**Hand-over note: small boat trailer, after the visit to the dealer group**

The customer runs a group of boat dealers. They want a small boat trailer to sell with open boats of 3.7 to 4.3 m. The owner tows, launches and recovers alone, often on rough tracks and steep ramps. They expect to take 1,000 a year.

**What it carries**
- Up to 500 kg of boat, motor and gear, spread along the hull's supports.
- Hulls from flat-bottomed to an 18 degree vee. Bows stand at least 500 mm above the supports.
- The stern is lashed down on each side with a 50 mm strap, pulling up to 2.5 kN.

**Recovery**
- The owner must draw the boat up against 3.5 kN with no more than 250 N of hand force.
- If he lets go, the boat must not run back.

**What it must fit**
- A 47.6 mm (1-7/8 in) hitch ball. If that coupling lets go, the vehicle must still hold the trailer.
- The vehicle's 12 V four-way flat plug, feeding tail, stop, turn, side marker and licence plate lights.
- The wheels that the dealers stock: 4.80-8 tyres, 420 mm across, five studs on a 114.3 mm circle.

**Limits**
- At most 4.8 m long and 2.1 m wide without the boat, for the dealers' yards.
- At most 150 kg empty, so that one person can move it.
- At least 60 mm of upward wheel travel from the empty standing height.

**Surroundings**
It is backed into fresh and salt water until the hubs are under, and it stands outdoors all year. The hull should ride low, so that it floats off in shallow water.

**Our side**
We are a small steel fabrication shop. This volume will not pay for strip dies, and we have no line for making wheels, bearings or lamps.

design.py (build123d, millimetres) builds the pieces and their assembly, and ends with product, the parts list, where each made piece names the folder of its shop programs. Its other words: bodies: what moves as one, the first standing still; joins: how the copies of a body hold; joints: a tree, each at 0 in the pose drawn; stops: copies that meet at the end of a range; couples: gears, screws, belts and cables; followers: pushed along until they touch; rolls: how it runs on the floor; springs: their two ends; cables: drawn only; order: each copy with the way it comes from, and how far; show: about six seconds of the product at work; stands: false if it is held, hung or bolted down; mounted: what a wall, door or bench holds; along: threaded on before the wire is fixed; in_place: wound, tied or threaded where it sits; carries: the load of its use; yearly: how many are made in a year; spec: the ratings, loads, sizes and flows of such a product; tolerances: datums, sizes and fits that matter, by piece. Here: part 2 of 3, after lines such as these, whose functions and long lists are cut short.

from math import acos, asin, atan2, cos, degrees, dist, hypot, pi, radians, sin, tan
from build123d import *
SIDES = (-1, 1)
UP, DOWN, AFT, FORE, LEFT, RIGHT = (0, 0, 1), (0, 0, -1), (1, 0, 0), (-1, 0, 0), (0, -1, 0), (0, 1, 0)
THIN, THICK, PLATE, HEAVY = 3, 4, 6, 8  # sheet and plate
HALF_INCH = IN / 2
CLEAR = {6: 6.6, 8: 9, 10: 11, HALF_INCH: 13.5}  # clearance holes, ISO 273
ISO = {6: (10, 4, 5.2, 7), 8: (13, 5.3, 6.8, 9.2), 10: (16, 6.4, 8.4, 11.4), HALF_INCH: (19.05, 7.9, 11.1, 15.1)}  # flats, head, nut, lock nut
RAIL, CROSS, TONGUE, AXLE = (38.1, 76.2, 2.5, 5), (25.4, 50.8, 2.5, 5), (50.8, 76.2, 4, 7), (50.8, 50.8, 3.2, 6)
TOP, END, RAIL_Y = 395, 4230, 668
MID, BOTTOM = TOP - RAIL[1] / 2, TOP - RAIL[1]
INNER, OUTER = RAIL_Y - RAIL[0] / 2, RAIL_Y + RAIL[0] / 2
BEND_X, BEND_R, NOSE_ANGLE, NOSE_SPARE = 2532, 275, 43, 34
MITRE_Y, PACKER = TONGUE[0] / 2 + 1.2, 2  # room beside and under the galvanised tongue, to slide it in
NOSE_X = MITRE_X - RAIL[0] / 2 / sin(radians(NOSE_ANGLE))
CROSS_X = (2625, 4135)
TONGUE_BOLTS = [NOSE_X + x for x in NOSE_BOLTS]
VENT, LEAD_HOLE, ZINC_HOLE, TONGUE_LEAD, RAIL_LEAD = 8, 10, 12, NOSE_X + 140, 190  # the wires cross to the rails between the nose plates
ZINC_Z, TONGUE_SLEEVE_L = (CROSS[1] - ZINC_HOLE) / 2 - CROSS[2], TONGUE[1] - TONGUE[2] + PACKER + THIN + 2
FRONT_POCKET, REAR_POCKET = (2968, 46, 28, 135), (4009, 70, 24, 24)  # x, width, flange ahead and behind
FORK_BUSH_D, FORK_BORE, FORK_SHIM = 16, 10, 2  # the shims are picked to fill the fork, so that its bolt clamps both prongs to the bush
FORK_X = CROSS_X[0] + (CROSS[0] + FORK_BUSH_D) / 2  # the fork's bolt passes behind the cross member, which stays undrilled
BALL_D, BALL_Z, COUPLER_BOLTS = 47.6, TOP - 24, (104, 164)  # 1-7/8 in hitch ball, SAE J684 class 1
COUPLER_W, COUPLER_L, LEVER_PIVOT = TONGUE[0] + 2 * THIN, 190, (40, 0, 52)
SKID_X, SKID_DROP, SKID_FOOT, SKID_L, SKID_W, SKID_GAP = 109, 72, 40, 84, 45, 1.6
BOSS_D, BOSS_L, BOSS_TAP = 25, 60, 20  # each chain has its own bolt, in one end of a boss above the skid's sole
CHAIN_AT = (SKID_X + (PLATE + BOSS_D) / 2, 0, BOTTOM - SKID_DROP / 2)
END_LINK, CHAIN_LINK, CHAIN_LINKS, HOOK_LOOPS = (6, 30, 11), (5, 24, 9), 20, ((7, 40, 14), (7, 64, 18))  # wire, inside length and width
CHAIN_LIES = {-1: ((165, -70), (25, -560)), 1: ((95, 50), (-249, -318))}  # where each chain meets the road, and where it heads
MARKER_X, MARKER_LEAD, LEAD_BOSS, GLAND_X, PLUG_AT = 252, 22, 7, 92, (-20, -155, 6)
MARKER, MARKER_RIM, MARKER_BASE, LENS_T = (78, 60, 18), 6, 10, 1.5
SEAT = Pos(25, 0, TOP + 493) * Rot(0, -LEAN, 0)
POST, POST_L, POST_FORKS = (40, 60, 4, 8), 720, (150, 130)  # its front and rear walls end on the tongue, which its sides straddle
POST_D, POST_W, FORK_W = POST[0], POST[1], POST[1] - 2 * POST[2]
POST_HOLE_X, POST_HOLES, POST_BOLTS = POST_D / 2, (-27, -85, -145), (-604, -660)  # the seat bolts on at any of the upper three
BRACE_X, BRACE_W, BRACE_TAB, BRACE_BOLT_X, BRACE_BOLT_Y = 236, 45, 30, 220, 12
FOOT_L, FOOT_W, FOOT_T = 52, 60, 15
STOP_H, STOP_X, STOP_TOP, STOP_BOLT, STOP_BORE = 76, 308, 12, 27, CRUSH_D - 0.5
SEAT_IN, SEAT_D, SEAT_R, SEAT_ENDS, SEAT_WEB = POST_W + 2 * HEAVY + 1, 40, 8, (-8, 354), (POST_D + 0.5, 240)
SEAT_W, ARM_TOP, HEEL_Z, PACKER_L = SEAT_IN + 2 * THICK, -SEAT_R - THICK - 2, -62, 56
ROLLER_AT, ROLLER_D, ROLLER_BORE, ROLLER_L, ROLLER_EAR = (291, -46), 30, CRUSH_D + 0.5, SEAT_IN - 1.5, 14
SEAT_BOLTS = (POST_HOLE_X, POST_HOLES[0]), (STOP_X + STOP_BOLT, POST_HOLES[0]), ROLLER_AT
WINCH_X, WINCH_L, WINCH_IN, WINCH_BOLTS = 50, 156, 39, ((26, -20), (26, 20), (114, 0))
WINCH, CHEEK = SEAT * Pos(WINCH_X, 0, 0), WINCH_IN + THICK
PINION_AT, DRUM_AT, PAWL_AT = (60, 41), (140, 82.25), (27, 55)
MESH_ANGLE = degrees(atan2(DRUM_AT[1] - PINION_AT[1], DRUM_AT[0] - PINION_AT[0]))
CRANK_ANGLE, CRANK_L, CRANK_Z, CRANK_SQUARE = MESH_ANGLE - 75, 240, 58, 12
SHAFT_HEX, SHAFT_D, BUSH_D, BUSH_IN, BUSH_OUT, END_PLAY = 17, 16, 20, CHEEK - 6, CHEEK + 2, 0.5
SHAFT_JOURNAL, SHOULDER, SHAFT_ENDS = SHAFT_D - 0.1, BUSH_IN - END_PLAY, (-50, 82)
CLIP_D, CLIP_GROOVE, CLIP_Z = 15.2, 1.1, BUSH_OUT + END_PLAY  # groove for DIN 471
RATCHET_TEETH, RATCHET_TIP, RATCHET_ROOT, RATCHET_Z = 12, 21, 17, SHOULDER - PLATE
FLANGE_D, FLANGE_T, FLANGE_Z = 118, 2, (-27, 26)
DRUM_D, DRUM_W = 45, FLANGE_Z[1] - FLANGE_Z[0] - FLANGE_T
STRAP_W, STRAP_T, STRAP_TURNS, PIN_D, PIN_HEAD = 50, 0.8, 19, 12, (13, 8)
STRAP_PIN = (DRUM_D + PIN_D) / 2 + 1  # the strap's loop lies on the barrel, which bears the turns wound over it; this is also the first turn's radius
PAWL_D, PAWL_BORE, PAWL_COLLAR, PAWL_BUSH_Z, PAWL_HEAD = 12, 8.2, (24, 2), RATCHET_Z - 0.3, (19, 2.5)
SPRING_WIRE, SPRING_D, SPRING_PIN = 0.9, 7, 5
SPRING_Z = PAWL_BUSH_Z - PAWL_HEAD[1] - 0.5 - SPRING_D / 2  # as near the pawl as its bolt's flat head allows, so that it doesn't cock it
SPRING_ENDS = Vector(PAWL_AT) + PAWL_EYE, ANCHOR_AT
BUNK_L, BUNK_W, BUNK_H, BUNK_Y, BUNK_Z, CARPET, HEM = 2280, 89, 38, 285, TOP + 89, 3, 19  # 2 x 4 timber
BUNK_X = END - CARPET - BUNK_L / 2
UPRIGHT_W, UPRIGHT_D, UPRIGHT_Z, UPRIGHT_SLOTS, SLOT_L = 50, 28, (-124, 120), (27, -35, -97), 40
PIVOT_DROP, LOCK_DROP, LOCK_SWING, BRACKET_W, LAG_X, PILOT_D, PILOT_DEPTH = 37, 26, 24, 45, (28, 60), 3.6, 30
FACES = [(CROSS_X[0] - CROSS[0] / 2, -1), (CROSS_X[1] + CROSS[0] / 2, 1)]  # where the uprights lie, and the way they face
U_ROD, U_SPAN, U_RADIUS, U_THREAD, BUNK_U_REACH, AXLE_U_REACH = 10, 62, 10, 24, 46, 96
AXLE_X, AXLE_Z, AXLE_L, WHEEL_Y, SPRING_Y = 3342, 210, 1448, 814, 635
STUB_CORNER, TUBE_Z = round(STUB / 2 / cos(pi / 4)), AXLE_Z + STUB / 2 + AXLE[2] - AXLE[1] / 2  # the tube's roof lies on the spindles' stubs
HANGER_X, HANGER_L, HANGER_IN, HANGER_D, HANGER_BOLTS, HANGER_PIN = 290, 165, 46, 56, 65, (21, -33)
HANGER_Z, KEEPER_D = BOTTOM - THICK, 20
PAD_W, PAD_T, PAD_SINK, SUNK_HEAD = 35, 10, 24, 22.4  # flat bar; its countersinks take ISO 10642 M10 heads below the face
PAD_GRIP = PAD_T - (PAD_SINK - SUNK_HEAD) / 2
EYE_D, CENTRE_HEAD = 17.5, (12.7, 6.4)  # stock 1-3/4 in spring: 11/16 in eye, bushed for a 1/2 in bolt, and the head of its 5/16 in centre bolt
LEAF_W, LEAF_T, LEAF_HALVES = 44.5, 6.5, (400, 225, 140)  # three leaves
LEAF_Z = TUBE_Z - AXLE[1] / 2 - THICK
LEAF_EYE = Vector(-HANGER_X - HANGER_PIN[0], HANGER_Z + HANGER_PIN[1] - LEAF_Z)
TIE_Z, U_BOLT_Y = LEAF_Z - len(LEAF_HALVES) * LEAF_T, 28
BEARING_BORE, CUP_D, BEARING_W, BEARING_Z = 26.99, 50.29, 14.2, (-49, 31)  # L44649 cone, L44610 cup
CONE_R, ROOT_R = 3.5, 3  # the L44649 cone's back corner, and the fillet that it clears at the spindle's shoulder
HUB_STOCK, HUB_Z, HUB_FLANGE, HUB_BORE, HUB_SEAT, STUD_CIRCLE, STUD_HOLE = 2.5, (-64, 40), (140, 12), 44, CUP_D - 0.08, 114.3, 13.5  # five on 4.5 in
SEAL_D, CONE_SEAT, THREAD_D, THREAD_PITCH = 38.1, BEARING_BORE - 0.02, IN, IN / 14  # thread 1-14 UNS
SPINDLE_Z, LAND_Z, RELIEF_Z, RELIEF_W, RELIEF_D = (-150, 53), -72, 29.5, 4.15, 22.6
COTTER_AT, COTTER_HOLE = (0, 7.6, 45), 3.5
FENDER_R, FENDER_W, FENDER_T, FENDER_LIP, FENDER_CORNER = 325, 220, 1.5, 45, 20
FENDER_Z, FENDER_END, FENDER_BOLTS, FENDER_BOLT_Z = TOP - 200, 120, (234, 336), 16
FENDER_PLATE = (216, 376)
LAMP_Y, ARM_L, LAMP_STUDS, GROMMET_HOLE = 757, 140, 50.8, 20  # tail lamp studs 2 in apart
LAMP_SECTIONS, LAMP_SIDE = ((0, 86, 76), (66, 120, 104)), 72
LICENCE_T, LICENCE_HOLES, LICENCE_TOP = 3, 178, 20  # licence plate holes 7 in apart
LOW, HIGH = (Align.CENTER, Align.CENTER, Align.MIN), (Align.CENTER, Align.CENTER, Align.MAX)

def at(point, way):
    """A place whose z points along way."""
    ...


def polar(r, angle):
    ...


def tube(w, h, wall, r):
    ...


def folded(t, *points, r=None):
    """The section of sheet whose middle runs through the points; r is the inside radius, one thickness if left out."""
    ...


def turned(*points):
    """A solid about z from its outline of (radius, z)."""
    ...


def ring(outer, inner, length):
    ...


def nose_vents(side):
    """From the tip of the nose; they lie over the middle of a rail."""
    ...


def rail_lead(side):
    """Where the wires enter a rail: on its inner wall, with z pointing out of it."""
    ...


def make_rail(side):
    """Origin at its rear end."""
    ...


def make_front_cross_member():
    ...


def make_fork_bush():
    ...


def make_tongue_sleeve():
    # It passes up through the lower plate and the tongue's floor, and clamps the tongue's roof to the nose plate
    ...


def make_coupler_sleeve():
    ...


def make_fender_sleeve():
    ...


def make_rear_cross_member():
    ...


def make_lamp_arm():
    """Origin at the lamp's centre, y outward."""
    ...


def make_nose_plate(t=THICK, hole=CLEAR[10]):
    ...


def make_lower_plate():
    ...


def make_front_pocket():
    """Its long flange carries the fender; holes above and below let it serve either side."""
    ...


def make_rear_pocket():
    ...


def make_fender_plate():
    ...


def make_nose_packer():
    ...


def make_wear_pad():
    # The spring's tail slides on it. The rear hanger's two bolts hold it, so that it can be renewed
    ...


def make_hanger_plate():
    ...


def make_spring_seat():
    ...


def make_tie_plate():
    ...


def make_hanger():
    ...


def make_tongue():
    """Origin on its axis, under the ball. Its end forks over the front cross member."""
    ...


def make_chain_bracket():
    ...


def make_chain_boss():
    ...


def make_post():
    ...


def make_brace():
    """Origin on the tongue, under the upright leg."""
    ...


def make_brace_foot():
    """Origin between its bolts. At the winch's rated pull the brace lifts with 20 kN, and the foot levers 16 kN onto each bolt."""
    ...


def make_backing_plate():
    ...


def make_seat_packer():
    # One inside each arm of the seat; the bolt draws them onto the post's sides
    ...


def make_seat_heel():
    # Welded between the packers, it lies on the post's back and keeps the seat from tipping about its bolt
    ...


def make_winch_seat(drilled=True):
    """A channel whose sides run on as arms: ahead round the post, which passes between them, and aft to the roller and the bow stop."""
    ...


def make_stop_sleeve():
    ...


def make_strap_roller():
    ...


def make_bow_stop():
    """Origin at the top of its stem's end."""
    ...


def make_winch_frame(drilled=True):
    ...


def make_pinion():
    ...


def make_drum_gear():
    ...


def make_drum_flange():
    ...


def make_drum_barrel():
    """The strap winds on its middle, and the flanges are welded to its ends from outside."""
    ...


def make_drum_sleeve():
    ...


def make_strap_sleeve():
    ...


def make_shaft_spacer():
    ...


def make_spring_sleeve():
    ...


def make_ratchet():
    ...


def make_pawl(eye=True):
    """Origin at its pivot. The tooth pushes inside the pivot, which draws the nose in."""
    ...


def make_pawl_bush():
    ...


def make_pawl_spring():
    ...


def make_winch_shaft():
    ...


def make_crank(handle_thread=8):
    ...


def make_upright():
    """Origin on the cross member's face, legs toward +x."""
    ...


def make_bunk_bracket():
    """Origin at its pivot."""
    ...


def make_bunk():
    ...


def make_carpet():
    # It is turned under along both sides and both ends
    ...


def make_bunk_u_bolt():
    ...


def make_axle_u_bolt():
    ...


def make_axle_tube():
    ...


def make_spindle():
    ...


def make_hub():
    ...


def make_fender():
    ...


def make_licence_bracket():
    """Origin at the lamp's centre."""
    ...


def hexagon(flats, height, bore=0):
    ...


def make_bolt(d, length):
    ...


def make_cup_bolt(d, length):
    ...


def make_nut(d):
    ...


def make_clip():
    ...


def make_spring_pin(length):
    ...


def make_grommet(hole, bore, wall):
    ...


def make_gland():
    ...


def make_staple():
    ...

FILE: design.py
def leaves(n):
    """The side of the top n leaves, as long as the last of them. Origin on top of their centre."""
    slipper = HANGER_Z - THICK - PAD_T - LEAF_Z
    back = [LEAF_EYE + Vector(polar(EYE_D / 2 + 0.5, 243)), (-125, 0), (135, 0), (280, slipper), (HANGER_X + 42, slipper), (HANGER_X + 52, slipper - 28)]
    with BuildSketch() as side:
        with BuildLine():
            FilletPolyline(*back, radius=(360, 250, 50, 16)) if n == 1 else FilletPolyline(*back[:4], radius=(360, 250))
            offset(amount=n * LEAF_T, side=Side.RIGHT)
        make_face()
        Rectangle(2 * LEAF_HALVES[n - 1], 400, mode=Mode.INTERSECT)
    return side.sketch

def make_leaf_spring():
    """The two long leaves, which flex."""
    with BuildPart() as spring:
        with BuildSketch(Plane.XZ):
            add([leaves(1), leaves(2)])
            with Locations(LEAF_EYE):
                Circle(EYE_D / 2 + LEAF_T + 0.7)
                Circle(EYE_D / 2, mode=Mode.SUBTRACT)
        extrude(amount=LEAF_W / 2, both=True)
        Hole(4.1)
    return spring.part


def make_short_leaf():
    # With the centre bolt that holds the pack together
    head, high = CENTRE_HEAD
    with BuildPart() as leaf:
        with BuildSketch(Plane.XZ):
            add(leaves(3))
            add(leaves(2), mode=Mode.SUBTRACT)
        extrude(amount=LEAF_W / 2, both=True)
        add(turned((0, high), (head / 2, high), (head / 2, 0), (4, 0), (4, TIE_Z - LEAF_Z - 9), (0, TIE_Z - LEAF_Z - 9)))
        with Locations((0, 0, TIE_Z - LEAF_Z - ISO[8][2])):
            add(hexagon(ISO[8][0], ISO[8][2]))
    return leaf.part


def make_bearing_cone():
    """Origin on its back face."""
    with BuildPart() as cone:
        add(turned((BEARING_BORE / 2, 0), (18.5, 0), (22.8, 3.5), (19.9, BEARING_W - 0.5), (BEARING_BORE / 2, BEARING_W - 0.5)))
        fillet(edges().group_by(Axis.Z)[0].sort_by(SortBy.RADIUS)[0], CONE_R)
    return cone.part


def make_rim():
    half = (120, 57), (116, 49), (100.5, 48), (100.5, 33), (86, 25)
    with BuildPart() as rim:
        with BuildSketch(Plane.XZ):
            add(folded(2.5, *half, *[(r, -z) for r, z in half[::-1]]))
            add(folded(3, (34, 1.5), (74, 1.5), (79, 12), (86, 12)))
        revolve(axis=Axis.Z)
        with PolarLocations(STUD_CIRCLE / 2, 5):
            add(turned((0, 1), (14, 1), (11.5, 6), (0, 6)))
            add(turned((0, 0), (7, 0), (7, 6 - 2.5 / tan(pi / 6)), (9.5, 6), (0, 6)), mode=Mode.SUBTRACT)
        with Locations(at((*polar(95, 36), 30), (*polar(-0.5, 36), 1))):
            Cylinder(4, 26, align=LOW)  # valve
    return rim.part


def make_tyre():
    half = (102, 35), (102, 46), (117, 47.5), (123, 56), (160, 61), (200, 54), (AXLE_Z, 44)
    with BuildPart() as tyre:
        with BuildSketch(Plane.XZ):
            with BuildLine():
                Polyline((102, 0), *half[:4])
                ThreePointArc(*half[3:6])
                RadiusArc(half[5], half[6], 11)
                Polyline(half[6], (AXLE_Z, 0), (102, 0))
            make_face()
            mirror(about=Plane.XZ)
        revolve(axis=Axis.Z)
    return tyre.part


def make_lug_nut():
    with BuildPart() as nut:
        add(hexagon(20.6, 12, 12.7))
        add(turned((6.35, 0), (9.5, 0), (9.5 - 3 * tan(pi / 6), -3), (6.35, -3)))
    return nut.part


def make_spindle_nut():
    with BuildPart() as nut:
        add(hexagon(36.5, 14, THREAD_D))
        with PolarLocations(0, 3, 30, 180):
            with Locations((0, 0, 8)):
                Box(50, 8, 6, align=LOW, mode=Mode.SUBTRACT)
    return nut.part


def make_cotter():
    """Its legs are spread on a flat of the nut."""
    with BuildPart() as cotter:
        Cylinder(1.6, 38, rotation=(0, 90, 0))
        with Locations((19.5, 0)):
            Sphere(2.7)
        with Locations(Pos(0, -COTTER_AT[1]) * Rot(0, 0, 150) * Pos(19.1, 0)):
            Box(1.6, 19, 3.2)
    return cotter.part


def make_coupler():
    """Origin at the ball. Socket and channel are one pressing; inside, the draw bolt holds the clamp under the ball."""
    socket, top, low = BALL_D / 2 + 0.2, TOP - BALL_Z, -26
    x, _, z = LEVER_PIVOT
    with BuildPart() as body:
        with BuildSketch(Plane.XY.offset(low)):
            Circle(43)
            Rectangle(COUPLER_L, 86, align=(Align.MIN, Align.CENTER))
        extrude(amount=THIN)
        for wall, mode in ((THIN, Mode.ADD), (0, Mode.SUBTRACT)):
            Sphere(socket + wall, 0, align=LOW, mode=mode)
            Cylinder(socket + wall, -low, align=HIGH, mode=mode)
            with BuildSketch(Plane.YZ.offset(19 - wall)):
                with Locations((0, (top + wall + low) / 2)):
                    Rectangle(TONGUE[0] + 2 * wall, top + wall - low)
                fillet(vertices().group_by(Axis.Y)[-1], THIN + wall)
            extrude(amount=COUPLER_L - 19 + wall, mode=mode)
        with Locations([at((bolt, 0, 0), (0, 1, 0)) for bolt in COUPLER_BOLTS]):
            Hole(CLEAR[10] / 2)
        with Locations((120, 0), (176, 0)):
            Hole(CLEAR[10] / 2)
        with Locations((x + 2, 0, top + THIN)):
            Box(46, 36, THIN, align=LOW)
        with Locations((x, 0, z + 7)):
            Cylinder(5, z + 52, align=HIGH)
        with Locations(at(LEVER_PIVOT, (0, 1, 0))):
            Cylinder(3, 24)
        with BuildSketch(Plane.XZ):
            Polygon((14, -26), (56, -26), (74, 10), (74, top), (66, top), (66, 6), (52, -14), (28, -14), (28, 4), (23, 4), (14, -17), align=None)
            Circle(socket, mode=Mode.SUBTRACT)
        extrude(amount=18, both=True)  # ball clamp
        with Locations((x, 0, -41)):
            add(hexagon(16, 9))
        with Locations((x, 0, -32)):
            Cylinder(9, 6, align=LOW)
    return body.part


def make_coupler_lever():
    """Origin at its pivot."""
    cam = LEVER_PIVOT[2] - (TOP - BALL_Z) - 2 * THIN
    with BuildPart() as lever:
        with BuildSketch(Plane.XZ):
            Circle(cam)
            Polygon((-cam, 0), (cam, 0), (32, 18), (94, 24), (94, 31), (-cam + 2, 31), align=None)
            Circle(3.1, mode=Mode.SUBTRACT)
        extrude(amount=17, both=True)
        with BuildSketch():
            Polygon(*[(x, side * y) for side in SIDES for x, y in ((-30, 10), (40, 10), (94, 17))[::-side]], align=None)
        extrude(amount=40, both=True, mode=Mode.INTERSECT)
        with Locations((0, 0, 28)):
            Box(200, 14, 60, align=HIGH, mode=Mode.SUBTRACT)
    return lever.part


def link(wire, length, width):
    """Inside length and width."""
    with BuildPart() as solid:
        with BuildSketch(mode=Mode.PRIVATE) as loop:
            SlotOverall(length + wire, width + wire)
        with BuildSketch(Plane(loop.wire() @ 0, z_dir=loop.wire() % 0)):
            Circle(wire / 2)
        sweep(path=loop.wire())
    return solid.part


def make_chain(side):
    sizes, overlap, y = [END_LINK, *[CHAIN_LINK] * CHAIN_LINKS, *HOOK_LOOPS], 0.8, side * END_LINK[0] / 2
    links, top = {size: link(*size) for size in set(sizes)}, Vector(0, y, (END_LINK[2] + overlap) / 2)
    foot, head = (Vector(*point, 18) - CHAIN_ENDS[side > 0].position for point in CHAIN_LIES[side])
    with BuildPart() as chain:
        with BuildLine(mode=Mode.PRIVATE):
            hang = Line(top, top - (0, 0, END_LINK[1] + overlap))
            drop = Bezier(hang @ 1, hang @ 1 + (0, side * 8, -40), foot + Vector(0, 0, 60), foot, foot + (head - foot).normalized() * 70)
            path = Wire([hang.edge(), drop.edge(), Line(drop @ 1, head).edge()])
        a, along, normal = top, 0, Vector(AFT)
        for size in sizes:
            along += size[1] + overlap
            b = path.position_at(along, position_mode=PositionMode.LENGTH)
            normal = (b - a).cross(normal).normalized()
            with Locations(Plane((a + b) / 2, x_dir=b - a, z_dir=normal)):
                add(links[size])
            a = b
    return chain.part


def make_tail_lamp():
    """Origin on its back, z aft, x outward."""
    with BuildPart() as lamp:
        for z, w, h in LAMP_SECTIONS:
            with BuildSketch(Plane.XY.offset(z)):
                RectangleRounded(w, h, 4)
        loft()
        with BuildSketch():
            with Locations((LAMP_SIDE, 0)):
                RectangleRounded(37, 74, 3, align=(Align.MAX, Align.CENTER))
        extrude(amount=60)
        with GridLocations(LAMP_STUDS, 0, 2, 1):
            Cylinder(3, 16, align=HIGH)
        Cylinder(LEAD_HOLE / 2 - 0.5, LEAD_BOSS, align=HIGH)  # it sheathes the leads
    return lamp.part


def make_tail_lens():
    with BuildPart() as lens:
        with BuildSketch(Plane.XY.offset(LAMP_SECTIONS[1][0])):
            RectangleRounded(118, 102, 8)
        extrude(amount=11)
        fillet(edges().group_by(Axis.Z)[-1], 6)
    return lens.part


def make_pane(w, h):
    # A tail lamp's side marker lens; or the window under the left one that lights the licence plate
    with BuildPart() as pane:
        with BuildSketch():
            RectangleRounded(w, h, 4)
        extrude(amount=THIN)
        fillet(edges().group_by(Axis.Z)[-1], 2)
    return pane.part


def make_marker_lamp():
    """The base, with a groove round it for the barbs of its lens."""
    length, w, _ = MARKER
    with BuildPart() as lamp:
        Box(length, w, MARKER_RIM, align=LOW)
        chamfer(edges().group_by(Axis.Z)[0], 5)
        for z, inset in ((MARKER_RIM, LENS_T + 1), (MARKER_RIM + 2, LENS_T + 0.2)):
            with Locations((0, 0, z)):
                Box(length - 2 * inset, w - 2 * inset, MARKER_BASE - z, align=LOW)
        Hole(2.75)
        with Locations((MARKER_LEAD, 0)):
            Cylinder(LEAD_HOLE / 2 - 0.5, LEAD_BOSS, align=HIGH)  # it sheathes the leads, and keeps the lamp from turning
    return lamp.part


def make_marker_lens():
    length, w, h = MARKER
    with BuildPart() as lens:
        Box(length, w, h - MARKER_RIM, align=LOW)
        fillet(edges().group_by(Axis.Z)[-1], LENS_T)
        Box(length - 2 * LENS_T, w - 2 * LENS_T, h - MARKER_RIM - LENS_T, align=LOW, mode=Mode.SUBTRACT)
        with BuildSketch(Plane.YZ):
            with Locations((w / 2 - LENS_T, 0)):
                Polygon((0, 0), (0, 2), (-0.7, 2), (-0.7, 1.5), align=None)
            mirror(about=Plane.YZ)
        extrude(amount=10, both=True)
    return lens.part

def make_post_plug():
    w, h, wall, r = POST
    with BuildPart() as plug:
        with BuildSketch():
            RectangleRounded(w, h, r)
        extrude(amount=THICK)
        fillet(edges().group_by(Axis.Z)[-1], 2)
        with BuildSketch():
            add(tube(w - 2 * wall + 0.1, h - 2 * wall + 0.1, 1.5, r - wall + 0.05))
        extrude(amount=-12)
    return plug.part


def make_plug():
    """Four-way flat plug, SAE J1239: three pins and a shrouded socket, toward +x."""
    with BuildPart() as plug:
        with BuildSketch():
            Polygon((0, -18), (5, -18), (36, -15), (36, 15), (5, 18), (0, 18), align=None)
        extrude(amount=6, both=True)
        for k, d in enumerate((7, 4.6, 4.6, 4.6)):
            with Locations(at((36, 7 * k - 10.5, 0), (1, 0, 0))):
                Cylinder(d / 2, 13, align=LOW)
    return plug.part


def make_terminal():
    with BuildPart() as terminal:
        add(ring(18, 10.5, 0.8))
        with Locations((-14, 0)):
            Box(14, 5, 0.8, align=LOW)
        with Locations((-18, 0)):
            Box(8, 4, 4, align=LOW)
    return terminal.part

def make_strap():
    centre, lap = (PIN_D + 1) / 2, STRAP_T + 0.1
    with BuildPart() as strap:
        with BuildSketch():
            with BuildLine():
                for k in range(2 * STRAP_TURNS + 1):
                    CenterArc((centre + k % 2 * lap / 2, 0), STRAP_PIN + k * lap / 2, -180 * k, -180)
                offset(amount=STRAP_T / 2)
            make_face()
            with Locations((STRAP_PIN, 0)):
                Circle(PIN_D / 2 + STRAP_T + 0.1)
                Circle(PIN_D / 2 + 0.1, mode=Mode.SUBTRACT)
        extrude(amount=STRAP_W / 2, both=True)
        with Locations(Plane.YZ.offset(centre - STRAP_PIN - STRAP_TURNS * lap - 3)):
            add(link(6, 40, 14))
    return strap.part


def make_socket_screw(d, length, head, high, key):
    with BuildPart() as screw:
        add(turned((0, -length), (d / 2, -length), (d / 2, 0), (head / 2, 0), (head / 2, high), (0, high)))
        with BuildSketch(Plane.XY.offset(high)):
            RegularPolygon(key / 2, 6, major_radius=False)
        extrude(amount=-0.7 * key, mode=Mode.SUBTRACT)
    return screw.part


def make_countersunk_screw(d, length, head, key):
    with BuildPart() as screw:
        add(turned((0, -length), (d / 2, -length), (d / 2, (d - head) / 2), (head / 2, 0), (0, 0)))
        with BuildSketch():
            RegularPolygon(key / 2, 6, major_radius=False)
        extrude(amount=-0.6 * key, mode=Mode.SUBTRACT)
    return screw.part


def make_nipple():
    with BuildPart() as nipple:
        add(hexagon(11, 4))
        add(turned((0, -6), (5, -6), (5, 1), (2.4, 4), (2.4, 7), (3.2, 8.5), (2, 11), (0, 11)))
    return nipple.part


def under(place, grip):
    """Where a nut lies, on the far side of what its bolt grips."""
    return place * Pos(0, 0, -grip) * Rot(180, 0, 0)


def outward(x, y, z):
    """Both sides of the frame, with y pointing outward."""
    return [Pos(x, side * y, z) * Rot(90 - 90 * side, 0, 0) for side in SIDES]


def facing(x, y, z, way):
    return Pos(x, y, z) * Rot(0, 0, 90 - 90 * way)


GEARS = WINCH * Rot(90, 0, 0)  # z points to the crank
SHAFT, DRUM, PAWL = GEARS * Pos(PINION_AT) * Rot(0, 0, CRANK_ANGLE), GEARS * Pos(DRUM_AT) * Rot(0, 0, MESH_ANGLE), GEARS * Pos(PAWL_AT)
HANDLE, ROLLER = SHAFT * Pos(CRANK_L, 0, CRANK_Z + HEAVY), SEAT * Rot(90, 0, 0) * Pos(ROLLER_AT)
NECKS = [GEARS * Pos(end.X, end.Y, SPRING_Z) for end in SPRING_ENDS]
HOOKS = [place.position for place in NECKS]
HUBS = [at((AXLE_X, side * WHEEL_Y, AXLE_Z), (0, side, 0)) for side in SIDES]
STUDS = [hub * Pos(polar(STUD_CIRCLE / 2, 72 * k)) for hub in HUBS for k in range(5)]
BEARINGS = [place for hub in HUBS for place in (hub * Pos(0, 0, BEARING_Z[0]), under(hub, -BEARING_Z[1]))]
PACKERS = [Pos(NOSE_X, 0, BOTTOM - PACKER) * Pos(sum(map(Vector, nose_vents(side)), Vector()) / 2) * Rot(0, 0, side * NOSE_ANGLE) for side in SIDES]
HANGERS = [facing(AXLE_X + way * HANGER_X, side * SPRING_Y, HANGER_Z, way) for side in SIDES for way in SIDES]
SPRINGS = [Pos(AXLE_X, side * SPRING_Y, LEAF_Z) for side in SIDES]
EYES = [(place * Pos(LEAF_EYE.X, 0, LEAF_EYE.Y)).position for place in SPRINGS]
UPRIGHTS = [facing(x, side * BUNK_Y, MID, way) for side in SIDES for x, way in FACES]
PIVOTS = [place * Pos(0, 0, BUNK_Z - PIVOT_DROP - MID) for place in UPRIGHTS]
BUNKS = [Pos(BUNK_X, side * BUNK_Y, BUNK_Z) for side in SIDES]
STAPLES = [*[Pos(x, side * (BUNK_W / 2 - 10), -CARPET - 1) for x in range(-1100, 1101, 275) for side in SIDES],
           *[Pos(way * (BUNK_L / 2 - 10), side * 13, -CARPET - 1) * Rot(0, 0, 90) for way in SIDES for side in SIDES]]
LAMP_X = CROSS_X[1] + CROSS[0] / 2
LAMPS = [Plane((LAMP_X + LICENCE_T * (side < 0), side * LAMP_Y, MID), x_dir=(0, side, 0), z_dir=AFT).location for side in SIDES]
LAMP_NUTS = [at((LAMP_X - CROSS[2], side * LAMP_Y + way * LAMP_STUDS / 2, MID), FORE) for side in SIDES for way in SIDES]
LAMP_FLOOR = Line(*[(0, h / 2, z) for z, _, h in LAMP_SECTIONS])
PLATE_WINDOW = LAMPS[0] * Plane(LAMP_FLOOR @ 0.5, x_dir=AFT, z_dir=(LAMP_FLOOR % 0).cross(Vector(AFT))).location
CHAIN_ENDS = [at(Vector(CHAIN_AT) + (0, side * BOSS_L / 2, 0), (0, side, 0)) for side in SIDES]
MARKERS = [Plane((MARKER_X, side * TONGUE[0] / 2, MID), x_dir=AFT, z_dir=(0, side, 0)).location for side in SIDES]
RAIL_GROMMETS = [under(rail_lead(side), 0) for side in SIDES] + [at((CROSS_X[1], side * OUTER, MID), (0, -side, 0)) for side in SIDES]
GLAND = at((GLAND_X, 0, BOTTOM), DOWN)
PLUG = Pos(PLUG_AT) * Rot(0, 0, 225)
U_LEGS = [place * at((THIN, 0, way * U_SPAN / 2), AFT) for place in UPRIGHTS for way in SIDES]
U_BOWS = [Pos(AXLE_X, side * SPRING_Y + way * U_BOLT_Y, TUBE_Z + AXLE[1] / 2) for side in SIDES for way in SIDES]
GROUND = Plane((COUPLER_BOLTS[0], -COUPLER_W / 2, BALL_Z), x_dir=AFT, z_dir=LEFT).location

# Bolts: thread, length, and for each copy the seat of its head and what it grips
BOLTS = {
    "Tongue": (10, 110, [(Pos(x, 0, TOP + THICK), THICK + TONGUE[2] + TONGUE_SLEEVE_L) for x in TONGUE_BOLTS]),
    "Fork": (8, 90, [(Pos(FORK_X, 0, TOP), TONGUE[1])]),
    "Hanger": (10, 25, [(under(place * Pos(way * HANGER_BOLTS, 0, 0), THICK), 2 * THICK) for place in HANGERS[::2] for way in SIDES]),
    "Slipper": (10, 35, [(under(place * Pos(way * HANGER_BOLTS, 0, 0), THICK + PAD_GRIP), 2 * THICK + PAD_GRIP) for place in HANGERS[1::2] for way in SIDES]),
    "Spring": (HALF_INCH, 3 * IN, [(at((AXLE_X + way * (HANGER_X + HANGER_PIN[0]), side * (SPRING_Y + HANGER_IN / 2 + THICK), HANGER_Z + HANGER_PIN[1]), (0, side, 0)),
                                    HANGER_IN + 2 * THICK) for side in SIDES for way in SIDES]),
    "Fender": (8, 55, [(at((AXLE_X + way * x, side * (OUTER + t), MID + FENDER_BOLT_Z), (0, side, 0)), RAIL[0] + t)
                       for side in SIDES for way in SIDES for x, t in zip(FENDER_BOLTS, (THIN + FENDER_T, THIN))]),
    "Coupler": (10, 75, [(at((x, COUPLER_W / 2, BALL_Z), RIGHT), COUPLER_W + t) for x, t in zip(COUPLER_BOLTS, (0.8, 0))]),
    "Post": (10, 80, [(SEAT * at((POST_HOLE_X, -POST_W / 2, z), LEFT), POST_W) for z in POST_BOLTS]),
    "Brace": (10, 120, [(Pos(BRACE_BOLT_X, side * BRACE_BOLT_Y, TOP + FOOT_T), FOOT_T + TONGUE[1] + HEAVY) for side in SIDES]),
    "Seat": (10, 100, [(SEAT * at((x, -SEAT_W / 2, z), LEFT), SEAT_W) for x, z in SEAT_BOLTS]),
    "Winch": (10, 25, [(WINCH * Pos(x, y, THICK), 2 * THICK) for x, y in WINCH_BOLTS]),
    "Pawl": (8, 25, [(under(PAWL, -PAWL_BUSH_Z), CHEEK - PAWL_BUSH_Z)]),
    "Drum": (10, 100, [(DRUM * Pos(0, 0, CHEEK), 2 * CHEEK)]),
    "Pivot": (10, 20, [(place * at((-THIN, 0, 0), FORE), 2 * THIN) for place in PIVOTS]),
    "Tilt": (10, 20, [(place * at((-THIN, 0, -LOCK_DROP), FORE), 2 * THIN) for place in PIVOTS]),
}


def bolts(name):
    d, length, seats = BOLTS[name]
    bolt = make_bolt(d, length)
    return [place * bolt for place, _ in seats]


def nuts(name):
    d, _, seats = BOLTS[name]
    nut = make_nut(d)
    return [under(place, grip) * nut for place, grip in seats]


def each(places, piece):
    return [place * piece for place in places]


def copies(name, *numbers):
    return [f"{name}-{k}" for k in numbers or (1,)]


def run(first, count):
    return range(first, first + count)


def put(name, numbers, way, travel=120):
    return {"put": copies(name, *numbers), "from": list(way), "travel": travel}


def way_of(place, sign=1):
    return [round(sign * v, 4) for v in place.z_axis.direction]


def bolted(name, *numbers):
    """The steps that fit these bolts, or all of that name, and their nuts."""
    _, length, seats = BOLTS[name]
    return [put(f"{name} {part}", [k], way_of(seats[k - 1][0], sign), travel)
            for k in numbers or run(1, len(seats)) for part, sign, travel in (("bolt", 1, length + 1), ("nut", -1, 22))]


def group(name, way, travel, *steps):
    return [{"group": name, "steps": list(steps)}, {"put": [f"@{name}"], "from": list(way), "travel": travel}]


def panes(k):
    """They come bonded into tail lamp k."""
    return [f"Tail lens-{k}", f"Side lens-{k}", *["Plate window-1"] * (k == 1)]


def side_steps(k, out):
    """Hub, fender, wheel and lamps of side k, which looks toward out."""
    inward, studs, two = [-v for v in out], run(5 * k - 4, 5), run(2 * k - 1, 2)
    bearing = [{"put": [f"Bearing cone-{n}", f"Bearing cup-{n}"], "from": way, "travel": 50} for n, way in zip(two, (inward, list(out)))]
    return [
        *group(f"hub {k}", out, 130, put("Hub", [k], UP), put("Wheel stud", studs, inward, 40), bearing[0], put("Grease seal", [k], inward, 20)),
        bearing[1], put("Spindle washer", [k], out, 30), put("Spindle nut", [k], out, 30), put("Cotter pin", [k], HUBS[k - 1].x_axis.direction, 50),
        put("Grease nipple", [k], out, 20), put("Dust cap", [k], out, 40), put("Cap plug", [k], out, 10),
        put("Fender sleeve", run(4 * k - 3, 4), out, 40),
        *group(f"fender {k}", out, 300, put("Fender", [k], UP), put("Front pocket", [k], inward), put("Fender plate", [k], inward)),
        *bolted("Fender", *run(4 * k - 3, 4)),
        {"put": [f"Rim-{k}", f"Tyre-{k}"], "from": list(out), "travel": 300}, put("Lug nut", studs, out, 40),
        put("Tongue grommet", [k], out, 8), put("Rail grommet", [k + 2], out, ARM_L + 10),
        {"put": [f"Tail lamp-{k}", *panes(k)], "from": list(AFT), "travel": 40},
        put("Lamp nut", two, FORE, 40), put("Grommet", two, FORE, 10), *[put(f"Marker {part}", [k], out, 20) for part in ("lamp", "screw", "lens")],
        *group(f"bunk {k}", UP, 150, put("Bunk", [k], UP), {"put": [f"Carpet-{k}"], "in_place": "wound"},  # folded round the timber
               put("Staple", run(len(STAPLES) * (k - 1) + 1, len(STAPLES)), DOWN, 20), put("Bunk bracket", two, DOWN), put("Lag screw", run(4 * k - 3, 4), DOWN, 40)),
        *bolted("Pivot", *two), *bolted("Tilt", *two)]


def wire(colour, *points):
    return {"d": 2.4, "finish": f"{colour} plastic", "through": [["frame", list(p), list(way)] for p, way in points]}


def from_plug(k):
    """Wire k along the road and up toward the gland."""
    return [((PLUG * Pos(0, 6 - 3 * k, 0)).position, (1, 1, 0)), ((70, 3 * k - 66, 60), (0.1, 0.3, 1))]


def gripped(dx, dy):
    """Through the gland, and aft under the coupler's bolts."""
    return [*[((GLAND_X + dx, dy, BOTTOM + z), UP) for z in (-30, 10)], ((GLAND_X + 30, dy, MID - 14 - dx), AFT)]


def harness(side, dz):
    """To a tail lamp: through the tongue, across between the nose plates and along the rail."""
    turn, z, out, lead = radians(NOSE_ANGLE), MID + dz, (0, side, 0), rail_lead(side)
    leg, knee = (cos(turn), side * sin(turn), 0), (BEND_X - BEND_R * sin(turn), side * (RAIL_Y - BEND_R * (1 - cos(turn))), z)
    return [((MARKER_X + 70, side * 5, z), AFT), ((NOSE_X, side * 13, z), AFT), ((TONGUE_LEAD - 20, side * 10, z), AFT),
            *[((TONGUE_LEAD, side * (TONGUE[0] / 2 + y), z), out) for y in (-6, 3)],
            *[((lead * Pos(0, 0, depth)).position + (0, 0, dz), way_of(lead, -1)) for depth in (3, -5)],
            ((lead * Pos(0, 0, -RAIL[0] / 2)).position + Vector(leg) * 30 + (0, 0, dz), leg), (knee, leg),
            ((BEND_X, side * RAIL_Y, z), AFT), ((CROSS_X[1] - 20, side * RAIL_Y, z), AFT), *[((CROSS_X[1], side * (OUTER + y), z), out) for y in (-5, 3)],
            ((CROSS_X[1] - 4, side * (LAMP_Y - 10), z), out), (LAMPS[side > 0].position + (-LEAD_BOSS, 0, dz), AFT)]


def wires(side, colour):
    """The stop and turn wire, and the brown one that feeds the marker lamp on its way."""
    marker, y = (MARKERS[side > 0] * Pos(MARKER_LEAD, 0, -LEAD_BOSS)).position, side * 1.3
    return [wire(colour, *from_plug(2 + 2 * side), *gripped(-1.3, y), *harness(side, -1.3)),
            wire("brown", *from_plug(2 + side), *gripped(1.3, y), ((MARKER_X, side * 3, MID - 8), AFT), (marker - (0, 0, 1.3), (0, side, 0))),
            wire("brown", (marker + (0, 0, 1.3), (0, -side, 0)), *harness(side, 1.3))]


if __name__ == "__main__":
    nut, washer = make_nut(10), ring(20, 10.5, 2)
    cup = turned((22.85, 3.5), (CUP_D / 2, 3.5), (CUP_D / 2, BEARING_W), (19.8, BEARING_W))
    stud = turned((0, -16), (9.5, -16), (9.5, -12), (6.8, -12), (6.8, -1), (6.35, -1), (6.35, 22), (0, 22))
    seal = turned((SEAL_D / 2 + 0.2, 0), (CUP_D / 2 + 0.02, 0), (CUP_D / 2 + 0.02, 9),
                  (SEAL_D / 2 + 2, 9), (SEAL_D / 2 - 0.9, 7), (SEAL_D / 2 - 0.9, 5.5), (SEAL_D / 2 + 1, 4))
    cap = turned((24.2, -8), (CUP_D / 2 + 0.02, -8), (CUP_D / 2 + 0.02, 0), (27.5, 0), (27.5, 3),
                 (25, 3), (25, 26), (22, 29), (15, 29), (15, 28), (21.6, 28), (24.2, 25.4))
    cap_plug = turned((0, 26.5), (15.6, 26.5), (15.6, 28), (15, 28), (15, 29), (19, 29), (18, 31), (0, 31))
    bush = turned((SHAFT_D / 2, BUSH_IN), (BUSH_D / 2 + 0.04, BUSH_IN), (BUSH_D / 2 + 0.04, CHEEK), (12, CHEEK), (12, BUSH_OUT), (SHAFT_D / 2, BUSH_OUT))
    handle_pin = turned((0, -14), (4, -14), (4, 0), (7, 0), (7, 4), (5, 4), (5, 80), (7, 80), (7, 85), (0, 85))
    handle = turned((5.1, 4.3), (10.5, 4.3), (12.5, 7), (12.5, 83), (10.5, 86), (7.3, 86), (7.3, 79.7), (5.1, 79.7))
    assembly = Compound(children=[
        Pos(END, -RAIL_Y, MID) * make_rail(-1),  # Left rail
        Pos(END, RAIL_Y, MID) * make_rail(1),  # Right rail
        Pos(CROSS_X[0], 0, MID) * make_front_cross_member(),  # Front cross member
        Pos(CROSS_X[1], 0, MID) * make_rear_cross_member(),  # Rear cross member
        Pos(NOSE_X, 0, TOP) * make_nose_plate(),  # Nose plate
        Pos(NOSE_X, 0, BOTTOM - PACKER - THIN) * make_lower_plate(),  # Lower plate
        *each(PACKERS, make_nose_packer()),  # Nose packer
        Pos(FORK_X, 0, BOTTOM + TONGUE[2] + FORK_SHIM) * make_fork_bush(),  # Fork bush
        *each(outward(CROSS_X[1], LAMP_Y, MID), make_lamp_arm()),  # Lamp arm
        *each(outward(REAR_POCKET[0], OUTER, MID), make_rear_pocket()),  # Rear pocket
        *each([facing(AXLE_X + way * HANGER_X, side * (SPRING_Y + 12), HANGER_Z, side) for side in SIDES for way in SIDES], make_hanger_plate()),  # Hanger plate
        Pos(0, 0, MID) * make_tongue(),  # Tongue
        Pos(SKID_X, 0, BOTTOM) * make_chain_bracket(),  # Chain bracket
        under(CHAIN_ENDS[0], 0) * make_chain_boss(),  # Chain boss
        *each([at((x, 0, TOP - TONGUE[2]), DOWN) for x in TONGUE_BOLTS], make_tongue_sleeve()),  # Tongue sleeve
        *each([at((x, TONGUE[0] / 2, BALL_Z), LEFT) for x in COUPLER_BOLTS], make_coupler_sleeve()),  # Coupler sleeve
        Pos(FORK_X, 0, BOTTOM + TONGUE[2]) * ring(FORK_BUSH_D, FORK_BORE, FORK_SHIM),  # Fork shim
        *bolts("Fork"),  # Fork bolt
        *nuts("Fork"),  # Fork nut
        *bolts("Tongue"),  # Tongue bolt
        *nuts("Tongue"),  # Tongue nut
        Pos(0, 0, BALL_Z) * make_coupler(),  # Coupler
        Pos(0, 0, BALL_Z) * Pos(LEVER_PIVOT) * make_coupler_lever(),  # Coupler lever
        GROUND * make_terminal(),  # Ground terminal
        *bolts("Coupler"),  # Coupler bolt
        *nuts("Coupler"),  # Coupler nut
        Pos(CHAIN_ENDS[0].position) * make_chain(-1),  # Left chain
        Pos(CHAIN_ENDS[1].position) * make_chain(1),  # Right chain

        *each([end * Pos(0, 0, END_LINK[0]) for end in CHAIN_ENDS], ring(BOSS_D, 10.5, THICK)),  # Chain washer
        *each([end * Pos(0, 0, END_LINK[0] + THICK) for end in CHAIN_ENDS], make_bolt(10, 25)),  # Chain bolt
        *each(HANGERS, make_hanger()),  # Hanger
        *each([under(place, THICK) for place in HANGERS[1::2]], make_wear_pad()),  # Wear pad
        *bolts("Hanger"),  # Hanger bolt
        *nuts("Hanger"),  # Hanger nut
        *each([place for place, _ in BOLTS["Slipper"][2]], make_countersunk_screw(*BOLTS["Slipper"][:2], SUNK_HEAD, 6)),  # Slipper bolt
        *nuts("Slipper"),  # Slipper nut
        *each(SPRINGS, make_leaf_spring()),  # Leaf spring

        *each(SPRINGS, make_short_leaf()),  # Short leaf
        *each([at(eye - (0, LEAF_W / 2, 0), RIGHT) for eye in EYES], ring(EYE_D, HALF_INCH + 0.3, LEAF_W)),  # Spring bush
        *each([under(place, THICK + 0.2) for place, _ in BOLTS["Spring"][2][1::2]], make_spring_sleeve()),  # Spring sleeve
        *bolts("Spring"),  # Spring bolt
        *nuts("Spring"),  # Spring nut
        Pos(AXLE_X, 0, TUBE_Z) * make_axle_tube(),  # Axle tube
        *each(SPRINGS, make_spring_seat()),  # Spring seat
        *each([Pos(AXLE_X, side * SPRING_Y, TIE_Z - PLATE) for side in SIDES], make_tie_plate()),  # Tie plate
        *each(U_BOWS, make_axle_u_bolt()),  # Axle U-bolt
        *each([at((AXLE_X + way * U_SPAN / 2, bow.position.Y, TIE_Z - PLATE), DOWN) for bow in U_BOWS for way in SIDES], nut),  # Axle nut
        *each(HUBS, make_spindle()),  # Spindle
        *each(HUBS, make_hub()),  # Hub
        *each(STUDS, stud),  # Wheel stud
        *each(BEARINGS, make_bearing_cone()),  # Bearing cone
        *each(BEARINGS, cup),  # Bearing cup
        *each([hub * Pos(0, 0, HUB_Z[0]) for hub in HUBS], seal),  # Grease seal
        *each([hub * Pos(0, 0, BEARING_Z[1]) for hub in HUBS], ring(38, 25.7, 3)),  # Spindle washer
        *each([hub * Pos(0, 0, BEARING_Z[1] + 3) for hub in HUBS], make_spindle_nut()),  # Spindle nut
        *each([hub * Pos(COTTER_AT) for hub in HUBS], make_cotter()),  # Cotter pin
        *each([hub * Pos(0, 0, SPINDLE_Z[1]) for hub in HUBS], make_nipple()),  # Grease nipple
        *each([hub * Pos(0, 0, HUB_Z[1]) for hub in HUBS], cap),  # Dust cap
        *each([hub * Pos(0, 0, HUB_Z[1]) for hub in HUBS], cap_plug),  # Cap plug
        *each(HUBS, make_rim()),  # Rim
        *each(HUBS, make_tyre()),  # Tyre
        *each([place * Pos(0, 0, 6) for place in STUDS], make_lug_nut()),  # Lug nut
        *each([facing(AXLE_X, side * (OUTER + THIN + FENDER_W / 2), FENDER_Z, side) for side in SIDES], make_fender()),  # Fender
        *each(outward(FRONT_POCKET[0], OUTER, MID), make_front_pocket()),  # Front pocket
        *each([Pos(AXLE_X + sum(FENDER_PLATE) / 2, y, MID) * Rot(90, 0, 0) for y in (-OUTER, OUTER + THIN)], make_fender_plate()),  # Fender plate
        *each([under(place, grip - RAIL[0]) for place, grip in BOLTS["Fender"][2]], make_fender_sleeve()),  # Fender sleeve
        *bolts("Fender"),  # Fender bolt
        *nuts("Fender"),  # Fender nut
        *each(UPRIGHTS, make_upright()),  # Upright
        *each([place * Pos(-CROSS[0], 0, 0) * Rot(0, -90, 0) for place in UPRIGHTS], make_bunk_u_bolt()),  # Bunk U-bolt
        *each(U_LEGS, washer),  # Upright washer
        *each([place * Pos(0, 0, 2) for place in U_LEGS], nut),  # Upright nut
        *each(PIVOTS, make_bunk_bracket()),  # Bunk bracket
        *bolts("Pivot"),  # Pivot bolt
        *nuts("Pivot"),  # Pivot nut
        *bolts("Tilt"),  # Tilt bolt
        *nuts("Tilt"),  # Tilt nut
        *each(BUNKS, make_bunk()),  # Bunk
        *each(BUNKS, make_carpet()),  # Carpet
        *each([bunk * place for bunk in BUNKS for place in STAPLES], make_staple()),  # Staple
        *each([under(place * Pos(-x, 0, PIVOT_DROP), THIN) for place in PIVOTS for x in LAG_X], make_bolt(6, 30)),  # Lag screw
        SEAT * make_post(),  # Post
        SEAT * Pos(POST_HOLE_X, 0, -THICK) * make_post_plug(),  # Post plug
        Pos(BRACE_X, 0, TOP) * make_brace(),  # Brace
        Pos(BRACE_BOLT_X, 0, TOP) * make_brace_foot(),  # Brace foot
        Pos(BRACE_BOLT_X, 0, BOTTOM - HEAVY) * make_backing_plate(),  # Backing plate
        SEAT * make_winch_seat(),  # Winch seat
        *each([SEAT * Pos(PACKER_L / 2, y, (ARM_TOP + HEEL_Z) / 2) * Rot(90, 0, 0) for y in (HEAVY - SEAT_IN / 2, SEAT_IN / 2)], make_seat_packer()),  # Seat packer
        SEAT * Plane.YZ.offset(SEAT_WEB[0]).location * Pos(0, (HEEL_Z - THICK) / 2) * make_seat_heel(),  # Seat heel
        SEAT * Pos(STOP_X, 0, STOP_TOP) * make_bow_stop(),  # Bow stop
        *each([under(place, THICK) for place, _ in BOLTS["Seat"][2][1:]], make_stop_sleeve()),  # Stop sleeve
        ROLLER * Pos(0, 0, -ROLLER_L / 2) * make_strap_roller(),  # Strap roller
        *bolts("Post"),  # Post bolt
        *nuts("Post"),  # Post nut
        *bolts("Brace"),  # Brace bolt
        *nuts("Brace"),  # Brace nut
        *bolts("Seat"),  # Seat bolt
        *nuts("Seat"),  # Seat nut
        WINCH * make_winch_frame(),  # Winch frame
        *each([place for place, _ in BOLTS["Winch"][2]], make_cup_bolt(*BOLTS["Winch"][:2])),  # Winch bolt
        *nuts("Winch"),  # Winch nut
        DRUM * make_drum_barrel(),  # Drum barrel
        *each([DRUM * Pos(0, 0, z) for z in FLANGE_Z], make_drum_flange()),  # Drum flange
        DRUM * Pos(0, 0, FLANGE_Z[0] - HEAVY) * make_drum_gear(),  # Drum gear
        under(DRUM * Pos(STRAP_PIN, 0, FLANGE_Z[0]), 0) * make_socket_screw(8, 65, *PIN_HEAD, 6),  # Strap screw
        DRUM * Pos(STRAP_PIN, 0, FLANGE_Z[1] + FLANGE_T) * make_nut(8),  # Strap nut
        DRUM * Pos(STRAP_PIN, 0, FLANGE_Z[0] + FLANGE_T) * make_strap_sleeve(),  # Strap sleeve
        DRUM * Pos(0, 0, FLANGE_Z[1] - DRUM_W / 2) * make_strap(),  # Strap
        DRUM * Pos(0, 0, -WINCH_IN) * make_drum_sleeve(),  # Drum sleeve
        *bolts("Drum"),  # Drum bolt
        *nuts("Drum"),  # Drum nut
        SHAFT * make_winch_shaft(),  # Winch shaft
        SHAFT * Pos(0, 0, -SHOULDER) * make_pinion(),  # Pinion
        SHAFT * Pos(0, 0, HEAVY - SHOULDER) * make_shaft_spacer(),  # Shaft spacer
        SHAFT * Pos(0, 0, RATCHET_Z) * make_ratchet(),  # Ratchet
        *each([SHAFT, under(SHAFT, 0)], bush),  # Bush
        *each([place * Pos(0, 0, CLIP_Z + 0.05) for place in (SHAFT, under(SHAFT, 0))], make_clip()),  # Shaft clip
        SHAFT * Pos(0, 0, CRANK_Z) * make_crank(),  # Crank
        SHAFT * Pos(0, 0, CRANK_Z + HEAVY) * washer,  # Crank washer
        SHAFT * Pos(0, 0, CRANK_Z + HEAVY + 2) * nut,  # Crank nut
        HANDLE * handle_pin,  # Handle pin
        HANDLE * handle,  # Handle
        under(HANDLE, HEAVY) * hexagon(13, 4, 8),  # Handle nut
        PAWL * Pos(0, 0, RATCHET_Z) * make_pawl(),  # Pawl
        PAWL * Pos(0, 0, PAWL_BUSH_Z) * make_pawl_bush(),  # Pawl bush
        under(PAWL, -PAWL_BUSH_Z) * make_socket_screw(*BOLTS["Pawl"][:2], *PAWL_HEAD, 5),  # Pawl bolt
        *nuts("Pawl"),  # Pawl nut
        NECKS[0] * make_spring_pin(16),  # Pawl pin
        NECKS[1] * make_spring_pin(25),  # Anchor pin
        at(HOOKS[0], HOOKS[1] - HOOKS[0]) * Pos(0, 0, SPRING_PIN / 2) * make_pawl_spring(),  # Pawl spring
        Plane((LAMP_X, -LAMP_Y, MID), x_dir=RIGHT, z_dir=AFT).location * make_licence_bracket(),  # Licence bracket
        *each(LAMPS, make_tail_lamp()),  # Tail lamp
        *each(LAMPS, make_tail_lens()),  # Tail lens
        *each([lamp * Plane.YZ.offset(LAMP_SIDE).location * Pos(0, 30) for lamp in LAMPS], make_pane(66, 54)),  # Side lens
        PLATE_WINDOW * make_pane(60, 36),  # Plate window
        *each(LAMP_NUTS, make_nut(6)),  # Lamp nut
        *each([under(place, CROSS[2] - CROSS[0]) for place in LAMP_NUTS], make_grommet(GROMMET_HOLE, 12, CROSS[2])),  # Grommet
        *each([at((TONGUE_LEAD, side * TONGUE[0] / 2, MID), (0, -side, 0)) for side in SIDES], make_grommet(LEAD_HOLE, 6.5, TONGUE[2])),  # Tongue grommet
        *each(RAIL_GROMMETS, make_grommet(LEAD_HOLE, 6.5, RAIL[2])),  # Rail grommet
        *each(MARKERS, make_marker_lamp()),  # Marker lamp
        *each([place * Pos(0, 0, MARKER_BASE) for place in MARKERS], make_socket_screw(5, 16, 8.5, 5, 4)),  # Marker screw
        *each([place * Pos(0, 0, MARKER_RIM) for place in MARKERS], make_marker_lens()),  # Marker lens
        GLAND * make_gland(),  # Gland
        under(GLAND, TONGUE[2]) * hexagon(17, 3, 12),  # Gland nut
        PLUG * make_plug(),  # Plug
    ])


def made(material, finish, *names, **more):
    return {name: {"folder": name.lower().replace(" ", "_").replace("-", "_"), "material": material, "finish": finish, **more} for name in names}


def bought(what, *names, material="steel", finish="zinc steel", **more):
    return {name: {"bought": what, "material": material, "finish": finish, **more} for name in names}


def standard(what, *names, finish="zinc steel"):
    return {name: {"bought": what, "finish": finish} for name in names}


def thread(male, d, pitch, start, end):
    return {"male": male, "d": d, "pitch": pitch, "from": list(start), "to": list(end)}


def lock_nuts(d, *names):
    return bought(f"nylon-insert lock nut ISO 7040 M{d}, class 8", *names, threads=[thread(False, d, {8: 1.25, 10: 1.5}[d], (0, 0, 0), (0, 0, ISO[d][2]))])


def u_threads(reach):
    return [thread(True, U_ROD, 1.5, (side * U_SPAN / 2, 0, -reach), (side * U_SPAN / 2, 0, U_THREAD - reach)) for side in SIDES]


def joint(kind, name, moves, place, axis, on="frame", **more):
    return {"name": name, "type": kind, "on": on, "moves": moves, "at": list(place), "axis": list(axis), **more}


def hinge(*given, **more):
    return joint("hinge", *given, **more)


def wheel(k):
    studs = run(5 * k - 4, 5)
    return [*[f"{name}-{k}" for name in ("Hub", "Rim", "Tyre", "Grease seal", "Dust cap", "Cap plug")],
            *copies("Wheel stud", *studs), *copies("Lug nut", *studs), *copies("Bearing cup", 2 * k - 1, 2 * k)]


def bunk(k):
    return [f"Bunk-{k}", f"Carpet-{k}", *copies("Bunk bracket", 2 * k - 1, 2 * k), *copies("Lag screw", *run(4 * k - 3, 4)),
            *copies("Staple", *run(len(STAPLES) * (k - 1) + 1, len(STAPLES)))]


def supports(side, k):
    two, four = run(2 * k - 1, 2), run(4 * k - 3, 4)
    return {f"{side} clamps": [*copies("Bunk U-bolt", *two), *copies("Upright washer", *four), *copies("Upright nut", *four)],
            f"{side} uprights": [copy for name in ("Upright", "Pivot bolt", "Pivot nut", "Tilt bolt", "Tilt nut") for copy in copies(name, *two)]}


def settings(side, k, out):
    """A bunk is set across, in height and in tilt; bolt friction keeps each setting."""
    upright, place = f"Upright-{2 * k - 1}", UPRIGHTS[2 * k - 2].position
    return [joint("slide", f"{side} spread", f"{side} clamps", place, out, range=list(SPREAD), holds_by=[upright, "Front cross member-1"]),
            joint("slide", f"{side} height", f"{side} uprights", place, UP, on=f"{side} clamps", range=list(HEIGHT),
                  holds_by=[upright, f"Upright washer-{4 * k - 3}"]),
            hinge(f"{side} bunk", f"{side} bunk", PIVOTS[2 * k - 2].position, AFT, on=f"{side} uprights", range=[-TILT, TILT],
                  holds_by=[f"Bunk bracket-{2 * k - 1}", upright])]


def limits(side, k):
    upright = f"Upright-{2 * k - 1}"
    return [{"joint": f"{side} {name}", "at": end, "between": [upright, other]} for name, ends, others in (
        ("spread", SPREAD, ("Tongue-1", f"{side.title()} rail-1")), ("height", HEIGHT, [f"Bunk U-bolt-{2 * k - 1}"] * 2), ("bunk", (-TILT, TILT), [f"Bunk-{k}"] * 2))
        for end, other in zip(ends, others)]

def joined(how, first, *others):
    return [[first, other, how] for other in others]


S235, S355, ZINC, GALVANISED = "mild steel S235", "structural steel S355", "zinc steel", "hot-dip galvanised steel"
COUPLER, WHEEL = "class 1 coupler for a 1-7/8 in ball and a 2 in tongue, with latching lever", "wheel and tyre 4.80-8, load range C, 5 on 4.5 in"
BEARING, GRIP = "tapered roller bearing L44649/L44610", "revolving handle 25 x 85, M8"
LAMP = "sealed stop, turn, tail and side marker lamp 12 V with reflectors, the left with plate light, ground through its studs"
LEAF_SPRING = "slipper leaf spring 25 x 1-3/4 in, 3 leaves, 750 lb, zinc flake coated, with nylon bush"
CORNER = (UPRIGHT_W / 2, UPRIGHT_Z[1] + MID - BUNK_Z + PIVOT_DROP)  # of an upright, from the pivot: it ends the bunk's tilt
TILT = round(degrees(asin(PIVOT_DROP / hypot(*CORNER)) - atan2(CORNER[1], CORNER[0])) - 0.1, 1)
SPREAD = (TONGUE[0] / 2 + UPRIGHT_W / 2 - BUNK_Y, INNER - UPRIGHT_W / 2 - BUNK_Y)  # from the tongue to the rail
HEIGHT = [U_SPAN / 2 - UPRIGHT_SLOTS[0] + way * (SLOT_L - U_ROD) / 2 for way in SIDES]  # in the upper two slots; refitted in the lower two, a bunk stands 62 higher
BUMP = 12.58  # degrees about the spring eyes, until the U-bolts meet the rails

AXLE_ENDS = ("Leaf spring", "Short leaf", "Spring bush", "Spring seat", "Tie plate", "Spindle", "Spindle washer", "Spindle nut", "Cotter pin", "Grease nipple")
SEAT_UP, SEAT_DOWN, SEAT_AFT = way_of(SEAT), way_of(SEAT, -1), list(SEAT.x_axis.direction)

product = {
    "name": "Small boat trailer",
    "yearly": 1000,
    "pieces": {
        **made(S355, GALVANISED, "Left rail", "Right rail", "Front cross member", "Rear cross member", "Fork bush", "Lamp arm", "Tongue", "Axle tube",
               "Nose plate", "Spindle", "Chain boss", "Post", "Brace foot", "Backing plate", "Winch seat", "Seat packer", "Seat heel"),
        **made(S235, GALVANISED, "Lower plate", "Nose packer", "Rear pocket", "Front pocket", "Fender plate", "Hanger plate", "Hanger", "Wear pad",
               "Chain bracket", "Spring seat", "Tie plate", "Upright", "Bunk bracket", "Brace"),
        **made(S355, ZINC, "Winch frame", "Drum barrel", "Crank", "Tongue sleeve", "Coupler sleeve", "Fender sleeve", "Stop sleeve", "Strap sleeve"),
        **made(S235, ZINC, "Drum flange", "Drum sleeve", "Shaft spacer", "Spring sleeve"),
        **made("alloy steel 42CrMo4", ZINC, "Winch shaft", "Pawl bush"),  # from quenched and tempered bar
        **made("wear steel 450 HB", ZINC, "Drum gear"),
        **made("case-hardening steel 16MnCr5", ZINC, "Pinion", "Ratchet", "Pawl"),
        **made("bolt steel 23MnB4", ZINC, "Axle U-bolt", threads=u_threads(AXLE_U_REACH)),
        **made("bolt steel 23MnB4", ZINC, "Bunk U-bolt", threads=u_threads(BUNK_U_REACH)),
        **made("stainless steel 304", "stainless steel", "Pawl spring"),
        **made("steel DC01", GALVANISED, "Fender"),
        **made("cast iron", "dark grey paint", "Hub"),
        **made("pine", "pine", "Bunk"),  # pressure-treated
        **made("felt", "#45484c felt", "Carpet"),  # needle-punched polypropylene
        **made("rubber EPDM", "black rubber", "Bow stop"),
        **made("PP", "grey plastic", "Licence bracket"), **made("acetal (POM)", "black plastic", "Strap roller"),
